**Project kick-off: dual-arm assembly robot**

Our cell builders assemble parts that need two hands: one holds, the other fits. They want a floor-standing industrial robot with two like seven-axis arms on a turning waist. We plan 300 a year.

What it must do:
- Carry 10 kg on each arm, gripper included. The load's centre lies up to 50 mm ahead of the tool face and 100 mm off its axis.
- Pick from a 900 mm bench with a 150 mm gripper pointing straight down, out to 650 mm from each shoulder.
- Repeat within ±0.15 mm.
- Turn its body at least 150° each way, and 90° in 1.5 s with both arms loaded and stretched out.
- Bring four signal lines and two air lines to each gripper. The arms work across each other, so nothing may snag.
- Hold twice its load when power fails. A runaway waist must be caught mechanically. ISO 10218-1 applies.

What it must fit:
- Floor plates of 600 x 600 mm with eight M16 anchors, at 140 and 220 mm from the two centre lines, and two 12 mm pins, 200 mm to each side and 190 mm ahead of the middle.
- Grippers with an 80 mm centring bore, four M6 screws and two 6 mm pins on a 63 mm circle.
- The existing control cabinet: 200 V three-phase, 2.7 kW, with two 50-pole signal and four 24-pole power connectors.

Limits:
- 250 kg without the cabinet.
- 5 to 40 °C, dust and oil mist, two shifts a day.
- Two fitters must be able to exchange an arm on site in two hours.
- Works cost of 40,000 dollars without the cabinet.

Processes and suppliers are open.

---

## What each joint has to hold

The worst static case is an arm stretched out level. The wrist centre is 720 mm from the shoulder and the tool face 155 mm further, so the load's lever is √(925² + 100²) = 930 mm. That gives 10 × 9.81 × 0.93 = 91 N m. The arm beyond the shoulder is estimated at 20.6 kg with its centre 0.37 m out, another 75 N m. The shoulder therefore holds 166 N m. The same sum gives 83 N m at the elbow and 25 N m at the wrist.

The waist carries no weight about its axis. With both arms out, its inertia is estimated at 90 kg m², geared-up rotor included. Turning 90° in 1.5 s takes 2.8 rad/s², or 250 N m.

## Where the axes stand

With the gripper pointing down, the wrist centre is at 900 + 150 + 155 = 1,205 mm. I put the shoulders at 1,200 mm, so almost the whole 720 mm counts as horizontal reach. Upper arm and forearm are 360 mm each. At the elbow's 135° limit the wrist comes back to 2 × 360 × cos 67.5° = 276 mm from the shoulder.

The shoulders stand 265 mm to each side and 192.5 mm ahead of the foot's middle, so less reach is spent over the robot's own foot.

## Choices that shape the machine

| Choice | Taken | Alternative, and why it loses |
|---|---|---|
| Reducer | Strain wave | A planetary with 1 arcmin of backlash moves the tool 875 × 0.00029 = 0.25 mm from the shoulder alone; the whole band is 0.3 mm |
| Gripper lines | Through hollow joints | Loops outside the arm can catch the other arm |
| Left and right arm | Same six link castings | Mirrored arms need twelve patterns, against the cost aim |
| Waist stop | Finger sliding between buffers | The same buffers, 36.6° long, beside a fixed finger stop the waist at ±135° |
| Links | Sand cast | Die casting cannot pull a core from rooms wider than their openings |

## One joint pattern, five gear sets

All fifteen joints share one layout, which also serves the cost aim. From the load side come reducer, motor, brake and encoder, around one hollow shaft. The wrist and flange joints share frame, motor and brake.

| Joint | Needs, N m | Gear rated / peak | Motor at joint | Screw grip | Brake at joint |
|---|---|---|---|---|---|
| Waist | 250 | 382 / 800 | 403 | 988 | 800 |
| Lift, shoulder | 166 | 178 / 450 | 194 | 585 | 480 |
| Arm roll, elbow | 83 | 87 / 217 | 102 | 277 | 240 |
| Forearm roll, wrist | 25 | 38 / 82 | 40 | 128 | 120 |
| Flange | 10 | 19.6 / 39 | 20 | 127 | 60 |

Motor torque is taken after estimated seal and bearing drag and 75 % efficiency: (2.46 − 0.30) × 120 × 0.75 = 194 N m at the shoulder. Screw grip there is 12 × 6.5 kN × 0.15 × 50 mm = 585 N m. Acceleration draws on the peak ratings.

The waist's size is also set by its bore. Two 16 mm cable trunks need 32 mm side by side. The waist's tube is 41 mm clear; the shoulder size has only 31 mm.

The flexspline is clamped to the frame, and the circular spline is the output, in a crossed-roller bearing. Each driven piece is centred by a close pilot. The reducer's dowel enters a radial slot, so it sets the angle without fighting the pilot. A fixed plastic tube keeps the harness off the shaft, which turns at up to about 3,500 rpm.

## Catching the waist

The waist works over ±170°. At ±171.5° a hardened finger meets a post on the pedestal and pushes its slider into a polyurethane buffer. At full speed the waist brings ½ × 90 × 2.27² = 232 J. The buffer's capacity is estimated at 257 J, with 24 kN on the post. The post's foot is sunk 10 mm into the pedestal, so iron takes the shear instead of the screws.

A runaway motor may still drive, up to the gear's 800 N m peak, where its amplifier limits it. Over the buffer's 11° that adds 800 × 0.192 = 154 J, so 386 J must be caught. At the same length and squeeze that takes 386 / 257 = 1.5 times the buffer's section, and puts 36 kN on the post. Longer buffers gain less, because the motor drives on over their longer travel. Still to be worked out are the sections of buffers, finger and post, the deeper output ring that they may take, and how ring and torso hold the slider, which the post tips harder the taller it is, and whether the torso's eight M8 screws grip against 36 kN × 0.093 m = 3.3 kN m. The model that follows still has the small buffers and can't be released with them.

## Materials and processes at 300 a year

| Pieces | Material | Process |
|---|---|---|
| Pedestal | Cast iron | Sand cast, machined, painted |
| Torso, twelve links | Aluminium A356 | Sand cast, machined, painted |
| Twelve covers | PC-ABS | Injection moulded |
| Cover gaskets | Nitrile foam | Die cut |
| Frames, rear caps, wrist cuffs | Aluminium 6061-T6 | Turned, drilled; cuffs painted |
| Output rings | Aluminium 7075-T6 | Turned, drilled |
| Shafts | 42CrMo4 | Turned, hardened, ground |
| Tool flanges | Steel C45 | Turned, nickel plated |
| Cable tubes, chest caps | Acetal | Turned |
| Bearing spacers | Spring steel | Laser cut, ground |
| Tie bars, plug bracket | Stainless 304 | Laser cut; bracket bent |
| Stop slider, post | 42CrMo4 | Milled, hardened |
| Stop buffers; encoder boards | Polyurethane; FR4 | Milled; etched, populated |
| Panels; top lid | Steel DC01; aluminium 5052 | Laser cut, painted |

The mass limit leaves room for iron in the pedestal, where stiffness is cheap. The arms must be aluminium, because the shoulder has only 12 N m of rated torque to spare. Links have 7 mm main walls, with 2 mm of stock on machined seats. Frames and output rings sit in the castings with 0.1 mm of play (0.15 mm at the waist's ring), so the round dowel beside each pilot goes in too.

Reducers, frameless motors, brakes, encoder discs, bearings, seals and connectors are bought.

## Seven joints' worth of twist

Wires, screened pairs and hoses run loose and greased from tie to tie, so each can spread its twist. The forearm roll turns 180° over 360 mm of free length, which is 500° a metre, the hoses' limit.

The amplifiers stay in the cabinet. Encoder backup draws 15 × 10 µA from a 10 Ah pack, or 7.6 years before self-discharge.

Each arm's harness meets its trunk behind the back panel, in eight plug pairs and two hose unions. No two pairs are alike.

## Building it and taking an arm off

1. Build the joint modules on the bench.
2. Anchor the pedestal; fit waist module, stop, output ring and torso.
3. Fit the lift modules, then build each arm outward.
4. Thread the harnesses with the joints at mid-travel.
5. Fit tool sockets and flanges, panels, gaskets and covers. Store the encoder zeros.

To remove an arm, the fitter opens the back panel, top lid and first cover, and frees the plug pairs, hoses, ties and earth strap, and the plugs of the lift drive, which stays in the torso. A hoist must then take the arm, over 25 kg with its first link and shoulder drive, in a sling, or it falls with the last screw. Eight hexagon bolts come out from the side and four leaning screws through the cover opening. The arm leaves with its harness.

## Check against the brief

| Target | Verdict |
|---|---|
| 10 kg an arm | Not shown: on estimated masses the gears have only 4 N m to spare at arm roll and elbow, 12 N m at lift and shoulder. The masses must be worked out from the model, then the load tested. Crossed-roller tilting load needs the supplier's rating |
| 650 mm, gripper down | Met: 720 mm |
| ±0.15 mm | To be tested |
| Waist ±150° | Met: ±170° |
| 90° in 1.5 s | To be tested; about 1.2 s at rated torque |
| Gripper lines, no snagging | Met up to the tool face: four wires and two hoses, all inside. The gripper's own lead must take the last joint's ±180°; the cell builders have yet to say if it can |
| Hold twice the load | Met: at least 2.6 times, set by the peak rating of the arm roll and elbow gears (217 / 83); the brakes hold 2.9 times or more |
| Waist caught | Not met if the motor still drives: 386 J against 257 J. To be tested with its power cut: 232 J against 257 J |
| ISO 10218-1 | Not shown: the waist stop must be strengthened first; risk assessment, stop circuits and stopping distances are to be proved |
| Floor, gripper and cabinet interfaces | Floor met: anchor holes at 140 and 220 mm, pin holes at 200 and 190 mm; the foot is about 500 x 505 mm. Gripper met: 80 mm spigot, M6 and pin holes on 63 mm. Cabinet: pole counts match, pin assignment to be compared |
| 2.7 kW | To be tested; both arms lifting at full speed take 2 × (166 × 2.97 / 0.75 + 0.30 × 359) = 1.5 kW at the motor shafts, and the brakes 0.12 kW. Elbows and waist moving too add 0.8 and 0.9 kW, 3.3 kW in all, so the controller must cap the sum |
| 250 kg | Met: 220 kg by mass budget |
| Dust, oil mist, temperature, two shifts | To be tested, once gear life and motor heat at 40 °C are worked out |
| Arm exchange in two hours | To be tested |
| 40,000 dollars | Not costed; shared castings, one joint pattern and sand casting serve it, but quotes must settle it |

These weak spots stay open:
- The harness bends to an estimated 18 mm radius at the wrists and right lift, where driven hoses are normally given 20 mm; its path must be eased to that.
- Hose twist has no margin; it needs more free length or a hose that bears more. A split hose could make a gripper drop its part, so each gripper needs a spring or check valve that holds it without air, to be agreed with the cell builders.
- The elbow frame's dowel hole leaves under 1 mm of floor, and the wrist frame's runs through. A 6 mm long dowel in a hole 1 mm shallower leaves 0.8 mm there.
- Covers 1 and 2 have sharp inside corners, to be rounded before moulds are cut.
- Some screws differ little in length and could be mixed up; they must be kitted by step.

design.py (build123d, millimetres) builds the pieces and their assembly, and ends with product, the parts list, where each made piece names the folder of its shop programs. Its other words: bodies: what moves as one, the first standing still; joins: how the copies of a body hold; joints: a tree, each at 0 in the pose drawn; stops: copies that meet at the end of a range; couples: gears, screws, belts and cables; order: each copy with the way it comes from, and how far; show: about six seconds of the product at work; stands: false if it is held, hung or bolted down; mounted: what a wall, door or bench holds; carries: the load of its use; yearly: how many are made in a year; spec: the ratings, loads, sizes and flows of such a product; drives: what moves each axis; tools: tool points with their payload; harnesses: wires and cables with their ends, holds and runs, cut to length. Part 1 of 4:

FILE: design.py
"""Dual-arm pedestal robot: a waist and two like seven-axis arms, 10 kg each."""
import functools
import math
from collections import defaultdict, namedtuple
from types import SimpleNamespace as Sizes

from build123d import *


# ---------------------------------------------------------------- axes
WAIST_AHEAD = 92.5  # of the foot's middle
WAIST_SEAM = 890
SHOULDER_HEIGHT = 1200
SHOULDER_AHEAD = 100  # of the waist axis
SHOULDER_OUT = 265
UPPER_ARM = 360
FOREARM = 360
HAND = 155
SEAM = 1  # running gap between two links
WAIST_RANGE, WAIST_SPEED = 170, 130
AXES = ("lift", "shoulder", "arm roll", "elbow", "forearm roll", "wrist", "flange")
RANGES = (180, 110, 170, 135, 180, 110, 180)
SPEEDS = (170, 170, 170, 170, 200, 200, 400)
POSE = {"left": (-50, -61, 0, -88, -5, 26, 0), "right": (58, 58, 14, 115, 65, -98, 0)}

# ---------------------------------------------------------------- fits and standard parts
PLAY = 0.05  # off a pilot's diameter
CASTING_PLAY = 0.1  # off those by which frames and output rings sit in a casting, so that the round dowel beside each goes in too
GRIP, LIGHT_GRIP = 0.01, 0.004  # of the front and the rear bearing on their ground shaft, k5 and js5
# What centres a wave generator in its flexspline: the play of the cam's ground seat (h4), of the bearings in their bore (H5), and of the frame's spigot (h5),
# which is cut in one chucking with that bore. Together they leave 0.009 off centre, and 0.02 at the limits.
CAM_PLAY, SLIP, SPIGOT_PLAY = 0.004, 0.006, 0.008
LEAD = 0.5  # lead-in chamfer
DRAFT = 1.3  # the foot, the head drum and the links' undersides fall away from the parting by it
REAM_RUN_OUT = 0.7
STOCK = 2  # on cast faces that are machined
PITCH = {2: 0.4, 2.5: 0.45, 3: 0.5, 4: 0.7, 5: 0.8, 6: 1, 8: 1.25, 16: 2}
CLEARANCE = {2: 2.2, 2.5: 2.9, 3: 3.4, 4: 4.5, 5: 5.5, 6: 6.6, 8: 9}
SPOT_FACE = {2.5: 5, 3: 6.5, 4: 8, 5: 10, 6: 11}
CAP_HEAD = {2: (3.8, 1.5), 2.5: (4.5, 2), 3: (5.5, 2.5), 4: (7, 3), 5: (8.5, 4), 6: (10, 5), 8: (13, 6), 16: (24, 14)}  # ISO 4762: head, key
# Screws are class 10.9 and go in with medium thread locker; those of the covers are only drawn down to their stops.
BUTTON_HEAD = {2.5: (4.7, 1.4, 1.5), 4: (7.6, 2.2, 2.5), 5: (9.5, 2.75, 3)}  # ISO 7380: head, height, key
HEX_HEAD = {5: (8, 3.5), 8: (13, 5.3)}  # ISO 4017: flats, height
WASHERS = {8: (8.4, 16, 1.6), 16: (17, 30, 3)}  # ISO 7089: bore, outside, thickness
DOWEL, DOWEL_LENGTH = 3, 8  # ISO 2338
DOWEL_SLOT = Sizes(play=0.03, long=4, deep=DOWEL_LENGTH / 2 + 0.5, way=8)  # for a reducer's dowel, in the piece that it drives; way: the counterbore over the waist's
KEY, KEY_LENGTH, KEY_SUNK = 3, 20, 1.2  # DIN 6885 A, of a small size for the thin hollow shafts

# ---------------------------------------------------------------- joint modules
# A module's origin is the seat of its flange, and +Z runs toward its output. All module sizes
AIR_GAP, END_TURNS, WEB, TROUGH = 0.4, 3.5, 5, 3  # the stator's front end turns lie in a trough of the frame's web
HAT, SPIGOT_HIGH = 3.5, 2.5  # the flexspline's brim, and the spigot that centres it
BEARING_LIP = Sizes(thick=1, wide=1.2)  # behind the rear bearing; with a retaining ring before it, that bearing takes the shaft's forward thrust
CHAMBER, CAP_FLOOR, SKIRT = 8, 3, 2  # the encoder's room, the cap behind it, the wall round the brake
LIP_WIDTH, LIP_GRIP, LIP_LEAD = 4, 0.2, 30  # the shaft's ends lead into the lips at that angle, ISO 6194
CORD = 1  # of the O-rings on each side of the reducer
TUBE = Sizes(wall=1, brim=7, thick=2, mouths=(2.5, 0.6), screw=2.5)  # the cable tube's flange, and the radii of its rear and front mouth
MOUTH = Sizes(r=3, high=3.5, wall=4, gap=0.3)  # the bell mouth in which the driven piece carries the tube's bore on; the harness bends over it, and turns with it
SHAFT_STEP, BRAKE_HUB = 1, 6.5  # behind the bearings the shaft steps down, so that a fitting sleeve covers keyway and groove on their way through the seal
RETAINER = Sizes(thick=0.8, wall=2, groove=0.9, deep=0.6)
# The spacer carries the shaft's rearward thrust from the front bearing to the second retaining ring. It is ground in grades, and chosen for the shaft's end play
SPACER = Sizes(room=1.2, end_play=0.04, wide=1.6, play=0.3, sheet=1.5)
SET_SCREW, SET_SCREW_ANGLES, SET_SCREW_BEHIND = 3, (90, 180), 2.7  # of the code disc
STATOR_SCREW = Sizes(d=4, length=6, angle=60, behind=3)  # it bears on the bare stack, and bonds the frame to the motor's earth wire
BOOT = Sizes(hole=14, bore=12, brim=16.5, grip=0.2, high=6, skin=1, cable=3.6)  # over the encoder's plug
RING_SCREWS, CAM_SCREWS, CAP_SCREWS, CAP_SCREW = 12, 4, 3, 3
BOARD_ANGLE, MOTOR_ANGLE, BRAKE_ANGLE = 60, -27, -57
BOARD_THICK, BOARD_STAND, BOARD_SCREW, DISC_BEHIND = 1.6, 1, 2, 5.5
BOARD_OUTLINE = ((0, -24), (8, -24), (15, -15.5), (18, -6), (18, 6), (15, 15.5), (8, 24), (0, 24))
BOARD_HOLES, BOARD_SOCKET, READ_HEAD = ((4, -20.5), (4, 20.5)), (10, 11.1), (6, 0)
PLUGS = {"Mini-Fit 2x2": (9.6, 9.6, 9), "Micro-Fit 2x2": (6.9, 6.9, 6), "JST PH 2": (5.8, 4.5, 4.5)}  # wide, thick, deep
POST_WALL, POST_CORNER = 0.9, 1.5
LATCH = Sizes(room=4.3, wide=6, deep=7, ramp=1.4, ramp_wide=3, ramp_long=3)  # beside a motor's socket: the pocket for its plug's latch, and the ramp that this hooks behind


def module(**sizes):
    """One size of joint module, with the stations along its axis worked out. motor: the size whose frame, motor, brake and encoder it takes."""
    m = Sizes(**sizes)
    m.output = m.flange + m.reducer
    m.cam_seat = m.output - 2 - m.cam
    m.web = m.flange - WEB
    m.located = m.web + BEARING_LIP.thick
    m.iron = m.web + TROUGH - 1 - END_TURNS
    m.trough = (m.rotor + 2 * AIR_GAP + 1, m.stator - 2)
    m.step = m.iron - m.stack - END_TURNS - 1
    m.clip = m.step - BRAKE_HUB - RETAINER.thick
    m.core = m.step - m.brake
    m.rear = m.core - CHAMBER - CAP_FLOOR
    m.brake_d = m.body - 2 * SKIRT
    m.spigot = m.circle - 2 * m.screw - 6
    m.neck = m.shaft - SHAFT_STEP
    m.code_hub = m.shaft + 5
    m.tip = round(2.7 + m.ramp / math.tan(math.radians(LIP_LEAD)), 1)  # of the shaft, beyond the output
    m.tube = m.bore - 1
    m.tube_screws = [(0, way * (m.tube + TUBE.brim + 1.5) / 2) for way in (-1, 1)]  # beside the harness's way
    m.way = m.tube - 2 * TUBE.wall  # clear, for the harness
    m.hot_nose = m.floor + 1  # of the cable tube, beyond the output; it is drawn cold
    m.nose = m.hot_nose - m.growth
    m.mouth = m.hot_nose + MOUTH.high
    m.retainers = (m.located + m.bearing[2], m.hub - m.bearing[2] - SPACER.room - RETAINER.thick)
    m.grooves = (m.retainers[0] + RETAINER.thick - RETAINER.groove, m.retainers[1])
    m.cam_circle = m.shaft + 7
    m.cap_circle = (m.stator + m.brake_d) / 2
    m.socket_r = m.stator / 2 - 2
    m.lining = m.socket_r - PLUGS[m.plug][1] / 2 - 2
    m.board_r = m.shaft / 2 + 4
    m.orings = {"frame": m.spigot + 2, "output": m.flex + 3}
    return m


# The reducer's outside, length, output and screw circles are those of hollow hat-type strain wave units of sizes 40, 32, 25 and 20.
# growth: of the acetal cable tube against the module, from cold to running heat; collar: thickness of the shaft's flange under the cam
WRIST = dict(motor="Wrist", size=20, outside=90, circle=84, out_d=70, out_circle=62, screw=3, flange=5, ring=14, reducer=29, flex=51, cam=7,
             shaft=25, bore=20, ramp=1.25, hub=16, bearing=("6705", 32, 4), growth=0.5, seal=4, lip=32, dust=37, body=76, stator=60, rotor=36,
             stack=13, brake=12, floor=7, collar=4, cam_screw=2.5, mount_length=25, watts=240, amps=1.8, wire="AWG24", plug="Micro-Fit 2x2", holds=1.2)
MODULES = {
    "Waist": module(motor="Waist", size=40, outside=170, circle=158, out_d=135, out_circle=122, screw=6, flange=10, ring=23, reducer=51, flex=102, cam=13,
                    shaft=50, bore=44, ramp=1.75, hub=40, bearing=("6810", 65, 7), growth=0.8, seal=7, lip=58, dust=63, body=144, stator=122, rotor=72,
                    stack=21, brake=19, floor=14, collar=4, cam_screw=3, mount_length=45, watts=1400, amps=5.8, wire="AWG18", plug="Mini-Fit 2x2", holds=5),
    "Shoulder": module(motor="Shoulder", size=32, outside=142, circle=132, out_d=110, out_circle=100, screw=5, flange=8, ring=18, reducer=42, flex=82, cam=11,
                       shaft=40, bore=34, ramp=1.5, hub=31, bearing=("6808", 52, 7), growth=0.7, seal=7, lip=47, dust=52, body=120, stator=100, rotor=58,
                       stack=18, brake=17, floor=9, collar=4, cam_screw=3, mount_length=35, watts=900, amps=4.8, wire="AWG18", plug="Mini-Fit 2x2", holds=4),
    "Elbow": module(motor="Elbow", size=25, outside=110, circle=102, out_d=85, out_circle=77, screw=4, flange=6, ring=16, reducer=34, flex=63, cam=8,
                    shaft=30, bore=25, ramp=1.25, hub=25, bearing=("6806", 42, 7), growth=0.6, seal=6, lip=37, dust=42, body=92, stator=76, rotor=44,
                    stack=16, brake=14, floor=7, collar=4, cam_screw=3, mount_length=30, watts=480, amps=2.9, wire="AWG22", plug="Mini-Fit 2x2", holds=2),
    "Wrist": module(**WRIST),
    "Flange": module(**WRIST | dict(out_circle=61.4, ring=9, reducer=23, cam=6, collar=3, floor=8.5, mount_length=20)),  # the short unit of that size
}
MOTORS = [size for size, m in MODULES.items() if m.motor == size]
# Gear sets: ratio, rated and peak N m at the joint, and the grams of flexspline, crossed-roller ring, wave generator and circular spline.
# At 3500 rpm the motors give 3.82, 2.46, 1.31 and 0.655 N m, of which the three lips and two bearings take 0.46, 0.3, 0.17 and 0.12. At 75 % efficiency that leaves
# 403, 194, 102, 40 and 20 N m at the joints, and the peak torques for seconds. Each brake holds three times what weight and payload ask of it.
GEARS = {"Waist": (160, 382, 800, (230, 1400, 560, 2100)), "Shoulder": (120, 178, 450, (150, 800, 310, 1160)), "Elbow": (120, 87, 217, (90, 400, 130, 560)),
         "Wrist": (100, 38, 82, (60, 230, 75, 345)), "Flange": (50, 19.6, 39, (55, 125, 60, 250))}
# Grams of stator, rotor, brake, brake disc, code disc, ball bearing.
GRAMS = {"Waist": (1420, 385, 1600, 125, 33, 52), "Shoulder": (835, 220, 980, 80, 24, 33), "Elbow": (435, 118, 470, 45, 16, 26), "Wrist": (230, 66, 250, 28, 11, 7)}
PILOT = 3  # depth of the recess that centres a piece on an output
DECK = 15  # thickness of the wall that a module is screwed to

# Output rings of the waist and the roll joints. A link's outer screws stand in the open, on the circle, at these angles to each side. Its inner ones stand in a row
# on the cover's side and lean toward it, so that a straight driver reaches them through the opening. lengths: of the outer and the inner screws; rim: depth of the pilot.
# The lift's outer ones are hexagon bolts that stand beside link 2's barrel: a spanner takes them from the side, and they have 14 to back out by 12, so that the arm comes off whole.
RING_RIM = 2
RINGS = {"Waist": Sizes(d=208, play=0.15, thick=16, rim=20, dowel=(0, 86)),
         "Shoulder": Sizes(d=142, play=CASTING_PLAY, thick=10, rim=RING_RIM, dowel=(40, 48), circle=130, outer=(39, 51, 63, 75), head="Bolt", row=61.5, lengths=(25, 25)),
         "Elbow": Sizes(d=118, play=CASTING_PLAY, thick=9, rim=RING_RIM, dowel=(33, 39), circle=110, outer=(0, 22.5, 45, 67.5), head="Screw", row=51, lengths=(14, 20)),
         "Wrist": Sizes(d=100, play=CASTING_PLAY, thick=8, rim=RING_RIM, dowel=(27, 32), circle=93, outer=(0, 20, 40, 60, 80), head="Screw", row=42, lengths=(14, 20))}
RING_ROW, RING_LEAN = (-20, -7, 7, 20), 10
RING_DOWEL = Sizes(d=5, length=10, out=4)  # ISO 2338; it clocks the link
# The torso's screws stand plumb under its top and its back window
TORSO_SCREW, TORSO_SCREW_LENGTH, TORSO_SCREWS = 8, 30, [(x, way * y) for x, y in ((-92, 12), (-88, 34), (68, 48), (70, 32)) for way in (-1, 1)]
# The waist's stop. A hardened slider lies between two polyurethane buffers in an arc pocket of the output ring, which the torso shuts. Its finger hangs through a slot,
# and meets a hardened post on the pedestal 1.5 degrees beyond each end of the range. At full speed and load the waist brings 232 J; a buffer takes 257 J in 11 degrees,
# squeezed by 30 % with 24 kN, which puts 610 MPa on the finger and 480 on the post. Angles along the pocket are halves, from its middle.
STOP = Sizes(angle=WAIST_RANGE + 1.5, at=-104, inner=72, outer=99, deep=27, pocket=49, corner=5.5, slot_inner=86, slot=20,
             slider=12.5, play=0.2, finger_inner=87, finger=19, root=1, buffer_inner=81, preload=0.1)
STOP_POST = Sizes(r=94.5, thick=15, foot=68, root=30, tip=10, flank=11, high=40, blend=5, apart=50, screw=8, length=25)  # its foot is sunk in the pedestal, which takes the shear

TOOL = Sizes(d=80, step=10.5, back=86, thick=12, circle=63, screw=6, pin=6, pin_depth=10, bore=17, clock=-75)
TUBE_SEAL = Sizes(d=27, floor=9.5)  # in the flange, on the last cable tube; it keeps the tool's dirt from the encoder
# The tool's socket shuts the last cable tube, just under the flange's face, and its brim is caught behind the flange's bore. It stands still with link 6:
# as on other robots, the tool's own lead takes the flange's turn. Two M5 air ports, push-in ends for the hoses behind them, and four contacts
TOOL_SOCKET = Sizes(long=14, brim=1, head=1.2, grip=0.12, air=((-4.2, -2.4), (4.2, -2.4)), port=5, hose_deep=8, passage=2.5, insert=(0, 4.3), plug=6.5, contacts=4)
CUFF = Sizes(steps=((106, 13), (94, 19.5), (88, 25)), circle=100, screw=2.5, length=18)  # diameter and height of each step
NOTCH, SMALL_NOTCH = (4, 10), (2, 3.5)  # cutter and length of the zero marks of waist and flange

# ---------------------------------------------------------------- pedestal
FOOT, FOOT_THICK, FOOT_CORNER, FOOT_BLEND = 500, 24.5, 100, 25
LAND_FROM, LAND_STEP = 243, 1.5  # the corners step down to the anchors' lands
ANCHOR = 16  # the anchors are drawn down to the floor that they go into
ANCHOR_NEAR, ANCHOR_FAR, ANCHOR_HOLE, ANCHOR_SEAT, ANCHOR_SPOT, ANCHOR_WASHER = 140, 220, 18, 16, 31, WASHERS[ANCHOR][2]
FOOT_PINS, FOOT_PIN = ((-200, -190), (200, -190)), 12
# height, radius, front line ahead of the waist axis
COLUMN = ((5, 218, 126), (100, 202, 125), (200, 185, 124), (300, 168, 123), (400, 152, 122), (500, 138, 121),
          (600, 127, 120), (700, 121, 120), (800, 120, 120), (900, 120, 120))
COLUMN_WALL, WAIST_RECESS = 18, 10
PANEL_LEAN, PANEL_BEHIND, PANEL_HEIGHT = 18.5, 207, 235
HATCH_BEHIND, HATCH_HEIGHT = 102, 780
EARTH_BOLT = Sizes(d=8, length=16, at=(0, -200, 23.5), spot=20)  # on bare iron below the connector panel, in that panel's frame, for a second protective conductor of 10 mm2

# ---------------------------------------------------------------- torso, from the waist axis at the seam
HEAD_Z = SHOULDER_HEIGHT - WAIST_SEAM
HEAD_R, HEAD_HALF, HEAD_RECESS, TORSO_BLEND = 118, 130, 98, 25
TORSO_WALL, LIFT_SEAT, TORSO_HOLE, TORSO_SEAT = 10, 92, 134, 203
# height, front, back, half width, corner radius
NECK = ((-10, -120, 120, 120, 119), (50, -121, 120, 121, 119), (110, -127, 120, 123, 119), (170, -143, 120, 125, 114),
        (230, -165, 120, 127, 106), (290, -175, 120, 127, 100), (350, -170, 120, 126, 96))
BACK_LEAN, BACK_BEHIND, BACK_HEIGHT = 32, 66, 238
CROWN_TOP = HEAD_Z + 134
CROWN = ((HEAD_Z + 55, 127, 92), (HEAD_Z + 104, 117, 76), (CROWN_TOP, 76, 47))  # height, half axes of the oval
CHEST_CAP, CHEST_HOLE, CHEST_APART, CHEST_SINK = 42, 34, 70, 2.5
CHEST_RING = Sizes(bore=31.5, cord=1.5, groove=2, at=-3)  # an O-ring holds each cap when its press fit has crept

# Plates over the openings: outline and window (wide, high, corner), thickness, and one quarter of the screws.
PLATES = {
    "Connector panel": Sizes(outline=(170, 320, 8), window=(138, 280, 12), thick=3, screws=((0, 152), (75, 152), (78, 76), (78, 0))),
    "Waist hatch": Sizes(outline=(116, 126, 8), window=(86, 96, 10), thick=3, screws=((51, 56), (51, 0))),
    "Back panel": Sizes(outline=(176, 124, 48), window=(146, 94, 33), thick=3, screws=((40, 55), (81, 0))),
    "Top lid": Sizes(outline=(144, 86, None), window=(114, 56, None), thick=3, screws=((65, 0), (42, 27), (0, 36))),
}
PLATE_SCREW = 4
CLAMP_SCREWS = ((53, 127), (53, 100))  # on the connector panel beside the user sockets, for a clamp over their cables
# Sockets and air ports on the two panels: cut-out, flange, half spacing of the screws, screw, height in front.
SOCKETS = {"Encoder socket": Sizes(hole=(54, 40), flange=(76, 48), screws=(34, 19), screw=3, high=20),
           "Power socket": Sizes(hole=(44, 22), flange=(64, 28), screws=(28, 0), screw=3, high=18),
           "User socket": Sizes(hole=(15, 15), flange=(25, 25), screws=(9.5, 9.5), screw=2.5, high=12)}
SOCKET_PLACES = {"Connector panel": {"Encoder socket": ((-28, 62), (-28, 0)), "Power socket": ((-35, -55), (-35, -96), (35, -55), (35, -96)),
                                     "User socket": ((-51, 115), (-20, 115), (11, 115))},
                 "Back panel": {"User socket": ((0, 6),)}}
AIR_PLACES = {"Connector panel": tuple((u, v) for v in (64, 28, -8) for u in (27, 55)), "Back panel": ((-38, 6), (38, 6))}
AIR_THREAD, AIR_PITCH = 16.662, 1.337  # G 3/8, ISO 228
AIR_HOLE, AIR_FLATS, AIR_NECK, AIR_NUT = 17, 21, 8, 4.5
AIR_BEHIND, SOCKET_BEHIND = 14, 12
BATTERY = Sizes(at=(0, -126), body=(104, 16, 32), ears=(120, 8, 3), apart=112, screw=3, sockets={"left": -30, "waist": 0, "right": 30})  # inside the connector panel
EARTH_STUD, EARTH_SCREW, EARTH_LENGTH, EARTH_WASHER, EARTH_LUG = (41, 115), 3, 4, 0.4, 0.6

# ---------------------------------------------------------------- links
# Each link stands with its bending axis on Z, its roll axis on +X and its cover up.
# face, seat: heights of the joint face and the cover's seat; r, half, tail, waist, corner: the seat's outline;
# slab: height and half width of the side arm; nose: tip, half angle and tip radius of the wedge that clears the next link;
# collar: x and radius toward the roll joint; screws: the cover's, by angle on the round, by x on the side, by y on the end;
# tie: x of the tie bar; mark, side: x of the roll joint's zero mark, and the side in Y that brings the marks of two links together.
SHOULDER_SEAT, ARM_ROLL_SEAT, ELBOW_SEAT, FOREARM_SEAT, WRIST_SEAT = 4, 165, -3.5, 194, 0  # of the modules in their links
FLANGE_SEAT = HAND - TOOL.thick - MODULES["Flange"].output
Mount = namedtuple("Mount", "module holds at")  # holds: the link carries the module, otherwise it is driven by it
LINKS = {
    1: Sizes(face=-7.5, seat=74, r=85, half=68, tail=116, waist=60, corner=24, dome=30, blend=5,
             slab=((-6, 74), (29, 73), (64, 70), (99, 63)), tube=87, nose=None, collar=((100, 87), (SHOULDER_OUT - LIFT_SEAT - SEAM, 87)),
             screw=4, screws=((62, 122, 180), (), (36,)), tie=59, mark=120, side=1, plug=None,
             bend=Mount("Shoulder", True, SHOULDER_SEAT), roll=Mount("Shoulder", False, SHOULDER_OUT - LIFT_SEAT)),
    2: Sizes(face=8.5, seat=67, r=90, half=61, tail=131, waist=70, corner=18, dome=32, blend=5,
             slab=((10, 58), (38, 60.5), (67, 61), (95, 61)), tube=64, nose=(88, 60, 50), collar=((150, 62), (160, 67), (173, 67)),
             screw=4, screws=((50, 98, 180), (), (40,)), tie=50, mark=146, side=1, plug="barrel",
             bend=Mount("Shoulder", False, -SHOULDER_SEAT), roll=Mount("Elbow", True, ARM_ROLL_SEAT)),
    3: Sizes(face=-5.5, seat=58, r=68, half=49, tail=141, waist=70, corner=14, dome=24, blend=6,
             slab=((-4, 41), (27, 48), (58, 49), (89, 49)), tube=49, nose=(90, 42, 20), collar=((139, 61), (148, 65), (174, 65), (178, 67), (186, 67)),
             screw=4, screws=((90, 145), (62, 126), ()), tie=86, mark=164, side=-1, plug="collar",
             bend=Mount("Elbow", True, ELBOW_SEAT), roll=Mount("Elbow", False, UPPER_ARM - ARM_ROLL_SEAT)),
    4: Sizes(face=6.5, seat=58, r=68, half=49, tail=142, waist=90, corner=18, dome=23, blend=10,
             slab=((8, 33), (25, 46), (42, 49), (58, 49), (75, 49)), tube=53, nose=(88, 40, 20), collar=((176, 51), (186, 56), (200, 56)),
             screw=4, screws=((90, 145), (62, 123), ()), tie=53, mark=164, side=-1, plug="barrel",
             bend=Mount("Elbow", False, -ELBOW_SEAT), roll=Mount("Wrist", True, FOREARM_SEAT)),
    5: Sizes(face=-4.5, seat=53, r=52.5, half=41, tail=119, waist=60, corner=14, dome=21, blend=6,
             slab=((-3, 32), (25, 39), (53, 41), (81, 41)), tube=41.5, nose=(88, 55, 20), collar=((117, 54), (149, 55), (152, 56), (159, 56)),
             screw=3, screws=((90, 180), (102,), ()), tie=59, mark=138, side=1, plug="collar",
             bend=Mount("Wrist", False, -WRIST_SEAT), roll=Mount("Wrist", False, FOREARM - FOREARM_SEAT)),
    6: Sizes(face=WRIST_SEAT, seat=50, r=52, half=45, tail=77, waist=60, corner=14, dome=20, blend=4,
             slab=((6, 43), (28, 44.5), (50, 45), (72, 45)), tube=50, nose=(54.5, 75, 40), collar=((93, 48), (102, 54), (FLANGE_SEAT, 54)),
             screw=3, screws=((98,), (62,), ()), tie=31, mark=84, side=1, plug="barrel",
             bend=Mount("Wrist", True, WRIST_SEAT), roll=Mount("Flange", True, FLANGE_SEAT)),
}
LINK_WALL, NOSE_WALLS = 7, {2: 7.5, 3: 8, 4: 5, 5: 5, 6: 5}
SLAB_EDGE, NOSE_EDGE = 4, 6
BORED = {5: (96, 28.5)}  # diameter and depth of the pocket in which the next link's boss turns
MARK, MARK_GROOVE, MARK_PROUD, MARK_BELOW = (26, 12), (18, 4), 2.5, 20  # the zero marks' pads, and how far those on a side arm lie below its cover
# At shoulder and wrist a nose sweeps over the other link's pad. Both are milled to these radii about the bending axis, so that the castings' scatter can't close the gap
MARK_CROWNS, NOSE_RELIEFS = {1: 86, 5: 53.5}, {2: 89, 6: 55.5}
SIDE_MARKS = {3: (54, 53)}  # x and y of a further pad, on the plug's side
FLUTED = {5: Sizes(x=105, r=46, flute=6)}  # the band that the roll joint's outer screws lie in
BACK_FACE = 4  # the slot in which the collar is faced under those screws' heads
PLUG, PLUG_BOSS = 5, 14  # the reducers are greased for life; a plug drains its link, and shows a leaking seal
FLUSH_PLUGS = {3: 45}  # a second, sunk plug in the collar, so many degrees toward the cover
TIE_BAR, TIE_SPAN, TIE_SCREW, TIE_TONGUE = (68, 8, 3), 60, 3, 7.5
TIE_SINKS = {3: 6, 5: 9, 6: 0}  # the bars whose tongue points to the roll joint, and how far they lie below the seat where the cover is low
TIE_EARTHS = {"in": (0, -18), "out": (0, 18)}  # the screws of the earth straps that reach and leave the bar's casting
WINDOW_TIES = {"Connector panel": (1, 20), "Waist hatch": (-1, 20), "Top lid": (-1, 24)}  # upper or lower edge, and depth

# ---------------------------------------------------------------- plug bracket
# It stands right behind the back window, with the trunks' plugs snapped into its plate, so that one hand plugs an arm on. Its side legs carry the arms' ties, its foot the trunks'.
BRACKET = Sizes(thick=2, bend=2, half=56, high=76, leg=32, rise=68, ear=70, seat=14, screw=4, length=10, screws=(65, 11),
                foot=40, drop=40, toe=-54, arm_tie=(30, 44), trunk_tie=(10, -58), earth=(0, -33), play=0.4, mates=3.5)
FAMILIES = {"Mini-Fit": (4.2, 1.2, 9.6), "Micro-Fit": (3, 0.9, 6.9), "DF11": (2, 2, 5), "JST SM": (2.5, 2.5, 6.5)}  # Molex, Hirose and JST housings: pitch, what the ends add, thickness
# Family, pins in a row, and place. The right arm's pairs are a pin longer and no two are alike, so that none can be swapped.
PAIRS = {"motors 1": ("Mini-Fit", 4, (16, 14.5)), "motors 2": ("Micro-Fit", 4, (39, 14.5)), "motors 3": ("Micro-Fit", 6, (16, 29)), "brakes": ("Micro-Fit", 8, (16, 0)),
         "encoders 1": ("DF11", 10, (16, -14.5)), "encoders 2": ("DF11", 8, (18, -27)), "user": ("JST SM", 4, (39, 29)), "backup": ("JST SM", 2, (39, 0))}
UNIONS = {"air 1": (39, -14.5), "air 2": (39, -29)}
UNION = Sizes(thread=9, pitch=0.75, neck=8, flats=11, front=12, back=14)

# ---------------------------------------------------------------- covers
RIM_MARGIN = 3  # the seat stands out round its cover
GASKET, COVER_STOP, STOP_WALL = 1.5, 1, 1.25  # a collar under each screw stops the cover with the foam squeezed by a third
COVER_WALL, COVER_END, COVER_LUG, COVER_DRAFT = 2.5, 16, 3, 3
COVER_SCREWS = {3: 10, 4: 12}  # size and length
COVER_FULLNESS, COVER_RIBS = 2.4, 44
COVER_CROWNS = {2: 48}  # diameter of the flat round on top
COVER_FACETS = {2: (9, 15), 3: (7, 11), 6: (7, 15)}  # the flat that slopes down to the tail: its height there, and its angle
ARCH = ((1, 0), (0.97, 0.72), (1.03, 1.24), (-1.03, 1.24), (-0.97, 0.72), (-1, 0))  # control points of the cross-section

UP, DOWN = (Align.CENTER, Align.CENTER, Align.MIN), (Align.CENTER, Align.CENTER, Align.MAX)


# ================================================================ sketches and features that many pieces share
def polar(r, angle):
    return r * math.cos(math.radians(angle)), r * math.sin(math.radians(angle))


def circle_of(d, count, first=None):
    """Evenly spaced places on a circle; left to itself the pattern straddles +X, where the dowel stands."""
    return [polar(d / 2, (180 / count if first is None else first) + 360 * i / count) for i in range(count)]


def quartered(points):
    """The places with their mirror images about both axes."""
    return sorted({(u * a, v * b) for u, v in points for a in (1, -1) for b in (1, -1)})


def chamfered(corners):
    """An outline in which each corner that has a third number is chamfered by it."""
    points = []
    for before, corner, after in zip(corners[-1:] + corners[:-1], corners, corners[1:] + corners[:1]):
        if len(corner) == 2:
            points.append(corner)
            continue
        for toward in (before, after):
            share = corner[2] / math.dist(corner[:2], toward[:2])
            points.append((corner[0] + (toward[0] - corner[0]) * share, corner[1] + (toward[1] - corner[1]) * share))
    return points


def section(corners, plane=Plane.XZ):
    """A closed outline of straight edges: (radius, z) for a piece that is turned about Z."""
    with BuildSketch(plane) as outline:
        with BuildLine():
            Polyline(*chamfered(corners), close=True)
        make_face()
    return outline.sketch


def band(bore, outside, low, high):
    """The section of a plain ring."""
    return section([(bore / 2, low), (outside / 2, low), (outside / 2, high), (bore / 2, high)])


def sector(inner, outer, start, end):
    """The piece of a ring between two angles."""
    with BuildSketch() as outline:
        with BuildLine():
            arcs = [CenterArc((0, 0), r, start, end - start) for r in (inner, outer)]
            for share in (0, 1):
                Line(arcs[0] @ share, arcs[1] @ share)
        make_face()
    return outline.sketch


def o_ring(bore, cord):
    with BuildPart() as ring:
        Torus((bore + cord) / 2, cord / 2)
    return ring.part


def camber(plane, half, height, way, draft=DRAFT):
    """All that lies beyond a face which falls away from the mould's parting by the draft; way is 1 above it, -1 below."""
    fall = way * half * math.tan(math.radians(draft))
    with BuildSketch(plane) as outline:
        with BuildLine():
            Polyline((0, height), (half, height - fall), (half, height + way * 20), (-half, height + way * 20), (-half, height - fall), close=True)
        make_face()
        fillet([v for v in outline.vertices() if abs(v.X) < 1], 3 * half)
    return outline.sketch


# A machined round feature that goes down from its plane.
# kind: seat (a fit, with its lead-in), pocket, spot (a screw's seat), notch (an end mill's plunge), slot (a dowel's, along the plane's X), drill, ream or tap
Cut = namedtuple("Cut", "kind plane d depth at", defaults=[((0, 0),)])


def tap_drill(cut):
    """Diameter and depth of the hole under a thread."""
    return cut.d - PITCH[cut.d], cut.depth + 2 * PITCH[cut.d]


def slot_outline(cut):
    with BuildSketch() as outline:
        SlotOverall(DOWEL_SLOT.long, cut.d)
    return outline.sketch


def machine(cuts):
    """Takes the features out of the piece that is being built."""
    tools = []
    for cut in cuts:
        r = cut.d / 2
        wall = [(r, 0), (r, -cut.depth), (0, -cut.depth)]
        if cut.kind == "seat":
            wall[:1] = [(r + LEAD, 0), (r, -LEAD)]
        if cut.kind == "tap":
            core, deep = tap_drill(cut)
            wall[2:] = [(core / 2, -cut.depth), (core / 2, -deep), (0, -deep)]
        if cut.kind == "ream":
            wall[2:] = [(r - 0.1, -cut.depth), (r - 0.1, -cut.depth - REAM_RUN_OUT), (0, -cut.depth - REAM_RUN_OUT)]
        with BuildPart() as tool:
            if cut.kind == "slot":
                extrude(slot_outline(cut), -cut.depth)
            else:
                revolve(section([(0, 0), *wall]))
        tools += [cut.plane.location * Pos(u, v) * tool.part for u, v in cut.at]
    add(tools, mode=Mode.SUBTRACT)


def facing_back(plane, height):
    """The plane at that height, looking the other way."""
    return Plane(plane.offset(height).origin, plane.x_dir, -plane.z_dir)


def holder_cuts(m, plane, recess=0):
    """Where a module is screwed in: pilot bore, screw ring and dowel."""
    cuts = [Cut("pocket", plane.offset(recess), m.outside + 2, recess)] if recess > 0 else []
    return cuts + [Cut("seat", plane, m.body, DECK + 1), Cut("tap", plane, m.screw, 2 * m.screw + 1.5, circle_of(m.circle, RING_SCREWS)),
                   Cut("ream", plane, DOWEL, DOWEL_LENGTH / 2 + 1, [(m.circle / 2, 0)])]


def dowel_hole(face, spot):
    return Cut("ream", face, DOWEL, DOWEL_LENGTH / 2 + 0.5, [spot])


def dowel_slot(m, face, depth=DOWEL_SLOT.deep):
    """It lies along the radius, so that the pilot alone centres a piece on an output, and the dowel only clocks it."""
    return Cut("slot", face, DOWEL + DOWEL_SLOT.play, depth, [(m.out_circle / 2, 0)])


def ring_seat(ring, floor, depth):
    """The recess and the dowel hole by which a casting sits on an output ring."""
    return [Cut("seat", floor.offset(depth), ring.d, depth), Cut("ream", floor, RING_DOWEL.d, RING_DOWEL.out + 0.5, [(ring.dowel[0], -ring.dowel[1])])]


def output_holes(m, back, thick):
    """The dowel's slot and the screw ring in a piece that an output drives; back: its face on the output."""
    return [dowel_slot(m, back), Cut("drill", facing_back(back, -thick), CLEARANCE[m.screw], thick, circle_of(m.out_circle, RING_SCREWS))]


def driven_cuts(m, plane):
    """The floor of a link on an output: pilot, seat of the shaft seal, room for the shaft's tip, guide of the cable tube, screws, and the bell mouth's top and bore."""
    face, top = facing_back(plane, m.output), plane.offset(m.output + m.mouth)
    return [Cut("seat", face.offset(PILOT), m.out_d, PILOT), Cut("seat", face, m.lip, LIP_WIDTH + 0.5),
            Cut("pocket", face.offset(-LIP_WIDTH), m.shaft + 1, m.tip + 0.5 - LIP_WIDTH), Cut("pocket", face.offset(-m.tip), m.tube + 0.4, m.hot_nose + MOUTH.gap - m.tip),
            *output_holes(m, face, m.floor + STOCK), Cut("spot", plane.offset(m.output + m.floor + STOCK + 1), SPOT_FACE[m.screw], STOCK + 1, circle_of(m.out_circle, RING_SCREWS)),
            Cut("spot", top.offset(STOCK), m.tube + 2 * MOUTH.wall + 3, STOCK), Cut("spot", top, m.way, MOUTH.high)]


def holder_room(m, plane, recess, around):
    """Cores out the way for a module, and leaves the deck that it is screwed to."""
    with Locations(plane.offset(recess + 20)):
        Cylinder(around, recess + 20 + DECK, align=DOWN, mode=Mode.SUBTRACT)
        Cylinder(m.body / 2 - STOCK, recess + 21 + DECK, align=DOWN)
    with Locations(plane.offset(-DECK)):
        Cylinder(m.body / 2 + 1, -m.rear - DECK + 2, align=DOWN)


def driven_room(face, radius, hole, thick):
    """Cores out the pocket round a reducer and the hole in the floor behind it; face: where the floor lies on the output or its ring."""
    with Locations(face.offset(-PILOT)):
        Cylinder(radius, face.origin.Z + 25, align=DOWN)
        Cylinder(hole / 2 - STOCK, PILOT + thick + 3, align=UP)


# ================================================================ links and their covers
def pear(r, half, tail, waist, corner):
    """A round end that runs through a waist into a square tail along +X."""
    along, share = math.sqrt((r + waist) ** 2 - (half + waist) ** 2), r / (r + waist)
    a, b, c, d = (along * share, (half + waist) * share), (along, half), (tail - corner, half), (tail, half - corner)
    flip = lambda p: (p[0], -p[1])
    with BuildSketch() as outline:
        with BuildLine():
            ThreePointArc(a, (-r, 0), flip(a))
            RadiusArc(flip(a), flip(b), waist)
            Line(flip(b), flip(c))
            RadiusArc(flip(c), flip(d), -corner)
            Line(flip(d), d)
            RadiusArc(d, c, -corner)
            Line(c, b)
            RadiusArc(b, a, waist)
        make_face()
    return outline.sketch


def rim(k, inset, half=None):
    """The outline of a link's side arm, drawn in by inset."""
    return pear(k.r - inset, (half or k.half) - inset, k.tail - inset, k.waist + inset, k.corner - inset)


def module_planes(k):
    """The origins of the bending and the roll module on a link."""
    return (Plane((0, 0, k.bend.at), (-1, 0, 0), (0, 0, -1 if k.bend.holds else 1)),
            Plane((k.roll.at, 0, 0), (0, 0, 1), (1 if k.roll.holds else -1, 0, 0)))


def cover_screws(k):
    """x, y and outward angle of each rim screw."""
    inset = RIM_MARGIN + k.screw + 2
    on_round, on_side, on_end = k.screws
    spots = [(*polar(k.r - inset, angle), angle) for angle in on_round] + [(k.tail - inset, y, 0) for y in on_end]
    for x in on_side:
        into_waist = max(math.sqrt((k.r + k.waist) ** 2 - (k.half + k.waist) ** 2) - x, 0)
        lean = math.asin(into_waist / (k.waist + inset))
        spots.append((x, k.half + k.waist - (k.waist + inset) * math.cos(lean), 90 - math.degrees(lean)))
    return spots + [(x, -y, -angle) for x, y, angle in spots if angle != 180]


def tie_seat(n):
    return Plane((LINKS[n].tie, 0, LINKS[n].seat - TIE_SINKS.get(n, 0)), (-1 if n in TIE_SINKS else 1, 0, 0))


def tie_cuts(seat, depth, spot_face):
    """The two threads for a tie bar, and their spot faces if it lies deep."""
    spots = quartered([(0, TIE_SPAN / 2)])
    return [Cut("spot", seat.offset(depth), spot_face, depth, spots)] * (depth > 0) + [Cut("tap", seat, TIE_SCREW, 7.5, spots)]


def outer_screws(ring):
    return [polar(ring.circle / 2, angle) for angle in sorted({180 + way * aside for aside in ring.outer for way in (-1, 1)})]


def inner_screws(ring, face):
    """The plane square to the leaning screws where they enter the ring's face, and their places on it."""
    return Plane(face.location * Pos(ring.row, 0) * Rot(0, RING_LEAN, 0)), [(0, y) for y in RING_ROW]


def ring_face(k):
    """Where a link lies on the output ring that turns it; Z points into the link."""
    return module_planes(k)[1].offset(MODULES[k.roll.module].output + RINGS[k.roll.module].thick)


def joint_radius(k):
    """Of the machined ring that faces the next link, or of the module's seat where that reaches into it."""
    outside = MODULES[k.bend.module].outside / 2
    return outside + 1 if k.face == k.bend.at else min(k.r - 1, outside + 13)


def mouth_height(k):
    """Of the bell mouth on the floor of a link that its bending module drives."""
    m = MODULES[k.bend.module]
    return k.bend.at + m.output + m.mouth


def collar_radius(k):
    return k.tube if k.roll.holds else k.collar[1][1]


def plug_plane(k):
    """The top of the boss for a link's drain plug."""
    x, r, z = (0, k.r, (k.slab[0][0] + k.seat) / 2 - 4) if k.plug == "barrel" else (k.mark + 4, collar_radius(k), 0)
    return Plane((x, -k.side * (r + 1.5), z), (1, 0, 0), (0, -k.side, 0))


def flush_plug(n):
    k, (across, up) = LINKS[n], polar(1, FLUSH_PLUGS[n])
    return Cut("tap", Plane((k.mark + 4, 0, 0), (1, 0, 0), (0, -k.side * across, up)).offset(collar_radius(k)), PLUG, 8)


def inner_seat(k):
    """The milled seat of the leaning screws: x of its upper edge, the metal under their heads, the floor of its slot, and the slot's half length and cutter."""
    screw, (entry, _) = MODULES[k.roll.module].screw, inner_screws(RINGS[k.roll.module], ring_face(k))
    x, cutter = (k.tail - LINK_WALL, 6) if k.nose else (k.collar[0][0] + 3, 8)
    grip = entry.to_local_coords(Vector(x, 0, k.seat)).Z
    floor = Plane(entry.from_local_coords((-screw - 1, 0, grip + cutter / 2)), -entry.z_dir, entry.x_dir)
    return Sizes(x=x, grip=grip, floor=floor, half=RING_ROW[-1] + screw, cutter=cutter)


def side_arm(k, inset):
    """The flat arm with the barrel at its end, taller than the cover's seat; with an inset, the room in it."""
    levels = [Pos(0, 0, z - (z == k.slab[0][0])) * rim(k, inset, half) for z, half in k.slab]
    with BuildPart() as arm:
        loft(levels)
        extrude(camber(Plane.YZ, 100, k.slab[0][0] + inset, -1), 200, both=True, mode=Mode.SUBTRACT)
        fillet(arm.faces().sort_by(Axis.Z)[0].edges(), SLAB_EDGE)
    return arm.part


def nosed_tube(k, inset):
    """The tube along the roll axis, longer than its collar; with an inset, the room in it."""
    with BuildPart() as tube:
        with BuildSketch(Plane.YZ.offset(k.nose[0] - 10 if k.nose else k.collar[0][0])):
            Circle(k.tube - inset)
        bar = extrude(amount=150)
        if not k.nose:
            fillet(tube.faces().sort_by(Axis.X)[0].edges(), NOSE_EDGE)
        else:
            tip, angle, radius = k.nose[0] + inset, math.radians(k.nose[1]), k.nose[2] - inset
            apex = tip - radius * (1 / math.sin(angle) - 1)
            flank = apex + 100 / math.tan(angle)
            with BuildSketch() as plan:
                Polygon((apex, 0), (flank, -100), (300, -100), (300, 100), (flank, 100), align=None)
                fillet(plan.vertices().sort_by(Axis.X)[0], radius)
            wedge = extrude(amount=100, both=True, mode=Mode.INTERSECT)
            fillet(new_edges(bar, wedge, combined=tube.part), NOSE_EDGE - inset / 2)
    return tube.part


def zero_mark(plane, length):
    """A cast pad with a groove, for setting a joint's zero."""
    with BuildPart() as pad:
        with BuildSketch(plane):
            RectangleRounded(length, MARK[1], 3)
        extrude(amount=-MARK_PROUD - 2, taper=-15)
        with BuildSketch(plane):
            SlotOverall(length - MARK[0] + MARK_GROOVE[0], MARK_GROOVE[1])
        extrude(amount=-2, taper=10, mode=Mode.SUBTRACT)
    return pad.part


def screw_band(n):
    """The band as cast, with a flat for the last screw on each side."""
    k, x, r = LINKS[n], FLUTED[n].x, FLUTED[n].r
    with BuildPart() as ring:
        revolve(section([(x - 4, 0), (x, r, 1), (k.collar[0][0], r), (k.collar[0][0], 0)], Plane.XY), Axis.X)
        Box(400, 2 * outer_screws(RINGS[k.roll.module])[0][1] - FLUTED[n].flute - 1, 200, mode=Mode.INTERSECT)
    return ring.part


@functools.cache
def link_skin(n):
    """A link's outside: side arm and tube blended into each other, collar, joint face, marks and plug boss."""
    k = LINKS[n]
    arm, tube, end = side_arm(k, 0), nosed_tube(k, 0), k.collar[-1][0]
    with BuildPart() as skin:
        add([arm, tube])
        fillet(new_edges(arm, tube, combined=skin.part), k.blend)
        split(bisect_by=Plane.YZ.offset(end), keep=Keep.BOTTOM)
        if k.nose:
            revolve(section([(k.collar[0][0], 0), *k.collar, (end, 0)], Plane.XY), Axis.X)
        else:
            with Locations((k.collar[0][0] - 10, 0, k.face)):
                Box(20, 200, 100, align=DOWN, mode=Mode.SUBTRACT)
        with Locations((k.tail + 2 - 150, 0, k.seat)):
            Box(300, 200, 60, align=UP, mode=Mode.SUBTRACT)
        with Locations((0, 0, k.face)):
            Cylinder(joint_radius(k), 12, align=UP)
        add(zero_mark(Plane((0, k.side * (k.r + MARK_PROUD - 1), k.seat - MARK_BELOW), (0, 0, 1), (0, k.side, 0)), MARK[0] - 4))
        add(zero_mark(Plane((k.mark, k.side * (collar_radius(k) + MARK_PROUD), 0), (1, 0, 0), (0, k.side, 0)), MARK[0]))
        if n in SIDE_MARKS:
            x, y = SIDE_MARKS[n]
            add(zero_mark(Plane((x, -k.side * y, k.seat - MARK_BELOW), (0, 0, 1), (0, -k.side, 0)), MARK[0]))
        if n in FLUTED:
            add(screw_band(n))
        if k.plug:
            with BuildSketch(plug_plane(k)):
                Circle(PLUG_BOSS / 2)
            extrude(amount=-3.5, taper=-15)
    return skin.part


@functools.cache
def link_room(n):
    """What the core leaves free in a link; it runs out through the three openings"""
    # The pattern maker rounds the edges of this and the other cores; they are drawn sharp
    k = LINKS[n]
    bend, roll = MODULES[k.bend.module], MODULES[k.roll.module]
    bend_plane, roll_plane = module_planes(k)
    end = k.collar[-1][0]
    with BuildPart() as barrel:
        add(side_arm(k, LINK_WALL))
        split(bisect_by=Plane.XY.offset(k.seat + 15), keep=Keep.BOTTOM)
        if not k.roll.holds:
            split(bisect_by=Plane.YZ.offset(inner_seat(k).x - 2 * STOCK), keep=Keep.BOTTOM)
        with BuildSketch(Plane.XY.offset(-10)):
            for x, y, angle in cover_screws(k):
                with Locations(Pos(x, y) * Rot(0, 0, angle) * Pos(10, 0)):
                    SlotCenterToCenter(20, 2 * k.screw + 3)
            with Locations((k.tie, TIE_SPAN / 2 + 30), (k.tie, -TIE_SPAN / 2 - 30)):
                SlotCenterToCenter(60, TIE_BAR[1], rotation=90)
        extrude(amount=120, mode=Mode.SUBTRACT)
        if k.bend.holds:
            holder_room(bend, bend_plane, max(k.bend.at - k.face, 0), bend.outside / 2 + 4)
        else:
            top, radius = k.bend.at + bend.output + bend.floor + STOCK, BORED[n][0] / 2 if n in BORED else max(bend.outside / 2 + 2, k.r - 12)
            boss, crest = bend.tube / 2 + MOUTH.wall, mouth_height(k) + 1.5
            revolve(section([(0, -10), (radius + 6, -10), (radius + 6, top, 4), (boss + 1, top), (boss, crest), (0, crest)]), mode=Mode.SUBTRACT)
            driven_room(bend_plane.offset(bend.output), radius - STOCK * (n in BORED), bend.way, bend.mouth)
    with BuildPart() as tube:
        if k.nose:
            add(nosed_tube(k, NOSE_WALLS[n]))
            split(bisect_by=Plane.YZ.offset(end), keep=Keep.BOTTOM)
        else:  # the room round the reducer, and a dish and a window for the harness in the wall behind the ring
            with Locations(roll_plane.offset(roll.output)):
                Cylinder(k.tube - LINK_WALL - 2, roll.output + 20, align=DOWN)
            wall = ring_face(k).origin.X
            revolve(section([(wall + 3, 0), (wall + 3, 53), (wall - 1.5, 51), (wall - 1.5, 27), (wall - 7, 21), (wall - 7, 5), (wall - 11, 1), (wall - 11, 0)], Plane.XY), Axis.X)
            with BuildSketch(ring_face(k).offset(-3)), Locations((20, 0)):
                RectangleRounded(40, roll.tube + 3, 10)
            extrude(amount=24)
        if k.roll.holds:
            holder_room(roll, roll_plane, end - k.roll.at, k.tube)
        else:
            with Locations(ring_face(k).offset(-STOCK)):
                Cylinder(RINGS[k.roll.module].d / 2 - STOCK, end + 20 - ring_face(k).origin.X, align=DOWN)
    with BuildPart() as room:
        add([barrel.part, tube.part])
    return room.part

def link_cuts(n):
    k = LINKS[n]
    bend, roll = MODULES[k.bend.module], MODULES[k.roll.module]
    bend_plane, roll_plane = module_planes(k)
    seat, end = Plane.XY.offset(k.seat), k.collar[-1][0]
    cuts = [Cut("tap", seat, k.screw, 2 * k.screw + 1.5, [spot[:2] for spot in cover_screws(k)]), *tie_cuts(tie_seat(n), TIE_SINKS.get(n, 0), 9.5)]
    if k.bend.holds:
        cuts += holder_cuts(bend, bend_plane, k.bend.at - k.face)
    else:
        cuts += driven_cuts(bend, bend_plane)
    if n in BORED:
        cuts += [Cut("pocket", facing_back(Plane.XY, k.face), *BORED[n])]
    if k.roll.holds:
        cuts += holder_cuts(roll, roll_plane, end - k.roll.at)
    else:
        ring, floor = RINGS[k.roll.module], facing_back(ring_face(k), 0)
        deep, (entry, row) = end - floor.origin.X, inner_screws(ring, ring_face(k))
        if k.nose:
            cuts += [Cut("pocket", floor.offset(deep), ring.d + 2 * LEAD, deep - ring.thick)]
        cuts += [*ring_seat(ring, floor, ring.thick), Cut("drill", floor, CLEARANCE[roll.screw], floor.origin.X - k.collar[0][0], outer_screws(ring)),
                 Cut("drill", facing_back(entry, -1), CLEARANCE[roll.screw], inner_seat(k).grip + 1.5, row)]
    if n == len(LINKS):
        cuts += [Cut("tap", roll_plane, CUFF.screw, 6, circle_of(CUFF.circle, RING_SCREWS, 0))]
    if k.plug:
        cuts += [Cut("tap", plug_plane(k), PLUG, 15 if k.plug == "barrel" else 9)]
    if n in FLUSH_PLUGS:
        cuts += [flush_plug(n)]
    return cuts


def flutes(n):
    """The ball mill's way through the band at the outer screws: x from and to, y, z."""
    k = LINKS[n]
    spots = [ring_face(k).from_local_coords(spot) for spot in outer_screws(RINGS[k.roll.module])[1:-1]]
    return [(FLUTED[n].x - 3, k.collar[0][0] - BACK_FACE + 0.5, spot.Y, spot.Z) for spot in spots]


def fluting(n):
    """What is milled out of the band: the slot before the collar, and the flutes."""
    k, r = LINKS[n], FLUTED[n].flute / 2
    with BuildPart() as cut:
        with BuildSketch(Plane.YZ.offset(k.collar[0][0])):
            Circle(FLUTED[n].r + 1)
            with Locations((0, k.seat)):
                SlotCenterToCenter(2 * k.seat, 2 * k.tube + 0.2, rotation=90, mode=Mode.SUBTRACT)
        extrude(amount=-BACK_FACE)
        for start, stop, y, z in flutes(n):
            with BuildSketch(Plane.YZ.offset(start)), Locations((y, z - 10)):
                SlotCenterToCenter(20, 2 * r, rotation=90)
            extrude(amount=stop - start)
    return cut.part


@functools.cache
def make_link(n):
    k = LINKS[n]
    with BuildPart() as link:
        add(link_skin(n))
        add(link_room(n), mode=Mode.SUBTRACT)
        if not k.roll.holds:
            seat = inner_seat(k)
            with BuildSketch(seat.floor):
                SlotCenterToCenter(2 * seat.half, seat.cutter, rotation=90)
            extrude(amount=30, mode=Mode.SUBTRACT)
        if n in FLUTED:
            add(fluting(n), mode=Mode.SUBTRACT)
        if n in MARK_CROWNS:
            extrude(Pos(0, 0, k.seat - MARK_BELOW) * sector(MARK_CROWNS[n], k.r + 5, 90 * k.side - 15, 90 * k.side + 15), MARK[0] / 2, both=True, mode=Mode.SUBTRACT)
        if n in NOSE_RELIEFS:
            with Locations((0, 0, k.face)):
                Cylinder(NOSE_RELIEFS[n], k.face + k.tube, rotation=(0, 0, 180), align=DOWN, mode=Mode.SUBTRACT)
        machine(link_cuts(n))
        if not k.bend.holds:
            fillet(link.edges().filter_by(GeomType.CIRCLE).sort_by_distance((0, 0, mouth_height(k)))[0], MOUTH.r)
    return link.part


def arch(x, half, high, foot):
    """A cover's cross-section at x: a full arch that stands on z = foot with its draft."""
    points = [(half * y, foot + (high - foot) * z) for y, z in ARCH]
    with BuildSketch(Plane.YZ.offset(x)) as outline:
        with BuildLine():
            Bezier(*points)
            Line(points[-1], points[0])
        make_face()
    return outline.sketch


def dome(k, inset):
    """A cover's body, highest over the axis and falling toward its tail; it reaches just below z = 0."""
    r, tail, foot = k.r - RIM_MARGIN - inset, k.tail - RIM_MARGIN - inset, -1 - inset / 5
    edge = Wire([e for e in split(rim(k, RIM_MARGIN + inset), Plane.ZX, mode=Mode.PRIVATE).edges() if e.center().Y > 1 and e.center().X < tail - 0.01])
    arches = []
    for p in sorted(edge.positions([step / COVER_RIBS for step in range(COVER_RIBS + 1)]), key=lambda p: p.X)[1:]:
        fall = min(max(p.X, 0) / (1.25 * k.r), 1) ** 1.4
        high = k.dome * (1 - 0.2 * fall ** 2 * (3 - 2 * fall) - 0.25 * (max(p.X, 0) / k.tail) ** 2) - inset
        nose = (1 - (min(p.X, 0) / -r) ** COVER_FULLNESS) ** (1 / COVER_FULLNESS)
        end = max(1 - (tail - p.X) / (COVER_END - inset), 0)
        arches.append(arch(p.X, p.Y, high * nose * math.sqrt(1 - 0.96 * end ** 2), foot))
    with BuildPart() as body:
        loft(arches)
    return body.part


@functools.cache
def cover_body(n, inset):
    """The dome with its screw pockets; with the wall as inset, the room under it."""
    k = LINKS[n]
    with BuildPart() as pocket:
        with BuildSketch(Plane.XY.offset(-2 if inset else COVER_LUG)), Locations((10, 0)):
            SlotCenterToCenter(20, SPOT_FACE[k.screw] + 1 + 1.6 * inset)
        extrude(amount=k.dome + 2, taper=-COVER_DRAFT)
    pockets = [Pos(x, y) * Rot(0, 0, angle) * pocket.part for x, y, angle in cover_screws(k)]
    with BuildPart() as body:
        add(dome(k, inset))
        if n in COVER_CROWNS:
            with Locations((0, 0, k.dome + 0.5 - inset)):
                Cone(COVER_CROWNS[n] / 2 + 12, COVER_CROWNS[n] / 2, 6, align=DOWN)
        if n in COVER_FACETS:
            high, angle = COVER_FACETS[n]
            split(bisect_by=Plane(Pos(k.tail - RIM_MARGIN, 0, high) * Rot(0, angle, 0)).offset(-inset), keep=Keep.BOTTOM)
        add(pockets, mode=Mode.SUBTRACT)
    return body.part


@functools.cache
def make_cover(n):
    k = LINKS[n]
    with BuildPart() as cover:
        add(cover_body(n, 0))
        split(bisect_by=Plane.XY)
        add(cover_body(n, COVER_WALL), mode=Mode.SUBTRACT)
        with Locations([spot[:2] for spot in cover_screws(k)]):
            Cylinder(CLEARANCE[k.screw] / 2 + STOP_WALL, COVER_STOP, align=DOWN)
            Cylinder(CLEARANCE[k.screw] / 2, 2 * COVER_LUG, mode=Mode.SUBTRACT)
    return cover.part


@functools.cache
def make_gasket(n):
    """Closed-cell nitrile foam, drawn at its free thickness"""
    k = LINKS[n]
    with BuildPart() as gasket:
        with BuildSketch():
            add(rim(k, RIM_MARGIN))
            add(rim(k, LINK_WALL), mode=Mode.SUBTRACT)
            with Locations([spot[:2] for spot in cover_screws(k)]):
                Circle(k.screw + 1.8)
                Circle(CLEARANCE[k.screw] / 2 + STOP_WALL + 0.1, mode=Mode.SUBTRACT)
        extrude(amount=GASKET)
    return gasket.part


def tie_bar_blank():
    length, width, _ = TIE_BAR
    with BuildSketch() as blank:
        SlotOverall(length, width, rotation=90)
        with Locations((-TIE_TONGUE, 0)):
            Rectangle(width, 6)
        with Locations((-TIE_TONGUE - 4.5, 0)):
            SlotOverall(10, 3, rotation=90)
        with GridLocations(0, TIE_SPAN, 1, 2):
            Circle(CLEARANCE[TIE_SCREW] / 2, mode=Mode.SUBTRACT)
    return blank.sketch


@functools.cache
def make_tie_bar():
    """The harness is tied to the neck of its tongue. It lies on bare metal, and earths its casting"""
    with BuildPart() as bar:
        extrude(tie_bar_blank(), TIE_BAR[2])
        with Locations(*TIE_EARTHS.values()):
            Hole(EARTH_SCREW / 2)
    return bar.part


def on_side(side, spot):
    """A place on the plug bracket for the left or the right arm."""
    return (-spot[0] if side == "left" else spot[0], *spot[1:])


def pair_row(side, name):
    return PAIRS[name][1] + (side == "right")


def bracket_plate():
    b = BRACKET
    return plate_shape(2 * (b.half - b.thick - b.bend - 1), b.high, 3)


def bracket_cut_outs():
    with BuildSketch() as holes:
        for side in POSE:
            for name, (family, _, spot) in PAIRS.items():
                pitch, ends, thick = FAMILIES[family]
                with Locations(on_side(side, spot)):
                    RectangleRounded(pitch * pair_row(side, name) + ends + BRACKET.play, thick + BRACKET.play, 0.3)
    return holes.sketch


def bracket_threads():
    return [(EARTH_SCREW, PITCH[EARTH_SCREW], BRACKET.earth), *((UNION.thread, UNION.pitch, on_side(side, spot)) for side in POSE for spot in UNIONS.values())]


def tie_tongue(length):
    """A neck for a cable tie at the origin, with its head toward +Y and its root so far behind."""
    with BuildSketch() as tongue:
        with Locations((0, 5.5)):
            Rectangle(6, length + 5.5, align=(Align.CENTER, Align.MAX))
            SlotOverall(10, 3)
    return tongue.sketch


def bent_strip(corners, plane):
    """The bracket's section along a middle line."""
    with BuildSketch(plane) as outline:
        with BuildLine() as middle:
            FilletPolyline(*corners, radius=BRACKET.bend + BRACKET.thick / 2)
        trace(middle.line, BRACKET.thick)
    return outline.sketch


def make_plug_bracket():
    b, mid = BRACKET, BRACKET.thick / 2
    leg, foot = b.half - mid, -b.high / 2 - 2 * b.bend - mid
    with BuildPart() as bracket:
        extrude(bracket_plate(), b.thick)
        extrude(bent_strip([(-b.ear, b.rise + mid), (-leg, b.rise + mid), (-leg, mid), (leg, mid), (leg, b.rise + mid), (b.ear, b.rise + mid)], Plane.XZ), b.leg / 2, both=True)
        extrude(bent_strip([(0, mid), (foot, mid), (foot, mid - b.drop), (b.toe, mid - b.drop)], Plane.YZ), b.foot / 2, both=True)
        for way in (-1, 1):
            extrude(Plane.YZ.offset(way * leg) * Pos(*b.arm_tie) * Rot(0, 0, -90) * tie_tongue(b.arm_tie[0]), mid, both=True)
            extrude(Pos(way * b.trunk_tie[0], b.trunk_tie[1], mid - b.drop) * Rot(0, 0, 180) * tie_tongue(5), mid, both=True)
        extrude(bracket_cut_outs(), b.thick, mode=Mode.SUBTRACT)
        for d, _, spot in bracket_threads():
            with Locations(spot):
                Hole(d / 2, b.thick)
        with Locations([(u, v, b.rise) for u, v in quartered([b.screws])]):
            Hole(CLEARANCE[b.screw] / 2, b.thick)
    return bracket.part


# ================================================================ pedestal, torso and their plates
def leaning(behind, height, lean):
    """A plane on the back that leans forward; its Y runs uphill."""
    return Plane((0, behind, height), (-1, 0, 0), (0, *polar(1, lean)))


WAIST_PLANE = Plane((0, -WAIST_AHEAD, WAIST_SEAM - SEAM - WAIST_RECESS), (0, 1, 0), (0, 0, 1))
POST_PLANE, POST_SCREWS = Plane(WAIST_PLANE.location * Rot(0, 0, STOP.at + 180) * Pos(STOP_POST.r, 0)), quartered([(0, STOP_POST.apart / 2)])
TORSO_WAIST = Plane((0, 0, -SEAM - WAIST_RECESS), (0, 1, 0), (0, 0, 1))
TORSO_RING = TORSO_WAIST.offset(MODULES["Waist"].output + RINGS["Waist"].thick)  # where the torso lies on the waist's output ring
LIFT_PLANES = {side: Plane((way * LIFT_SEAT, -SHOULDER_AHEAD, HEAD_Z), (0, 0, 1), (way, 0, 0)) for side, way in (("left", 1), ("right", -1))}
CHEST_PLANE = Plane((0, -SHOULDER_AHEAD - HEAD_R + CHEST_SINK, HEAD_Z), (1, 0, 0), (0, -1, 0))
CHEST_PLACES = quartered([(CHEST_APART / 2, 0)])
ANCHORS = quartered([(ANCHOR_NEAR, ANCHOR_FAR), (ANCHOR_FAR, ANCHOR_NEAR)])
PLATE_PLANES = {"Connector panel": leaning(PANEL_BEHIND - WAIST_AHEAD, PANEL_HEIGHT, PANEL_LEAN), "Waist hatch": leaning(HATCH_BEHIND - WAIST_AHEAD, HATCH_HEIGHT, 0),
                "Back panel": leaning(BACK_BEHIND, BACK_HEIGHT, BACK_LEAN), "Top lid": Plane((0, -SHOULDER_AHEAD, CROWN_TOP))}
BRACKET_SEAT = PLATE_PLANES["Back panel"].offset(-BRACKET.seat)
EARTH_SEAT = Plane(PLATE_PLANES["Connector panel"].location * Pos(EARTH_BOLT.at))


def plate_shape(wide, high, corner):
    with BuildSketch() as outline:
        RectangleRounded(wide, high, corner) if corner else Ellipse(wide / 2, high / 2)
    return outline.sketch


def tie_plane(plate):
    """The seat of a tie bar in a window; its X points at the nearest edge."""
    plane, (edge, depth) = PLATE_PLANES[plate], WINDOW_TIES[plate]
    return Plane(plane.from_local_coords((0, edge * (PLATES[plate].window[1] / 2 - 14), -depth)), edge * plane.y_dir, plane.z_dir)
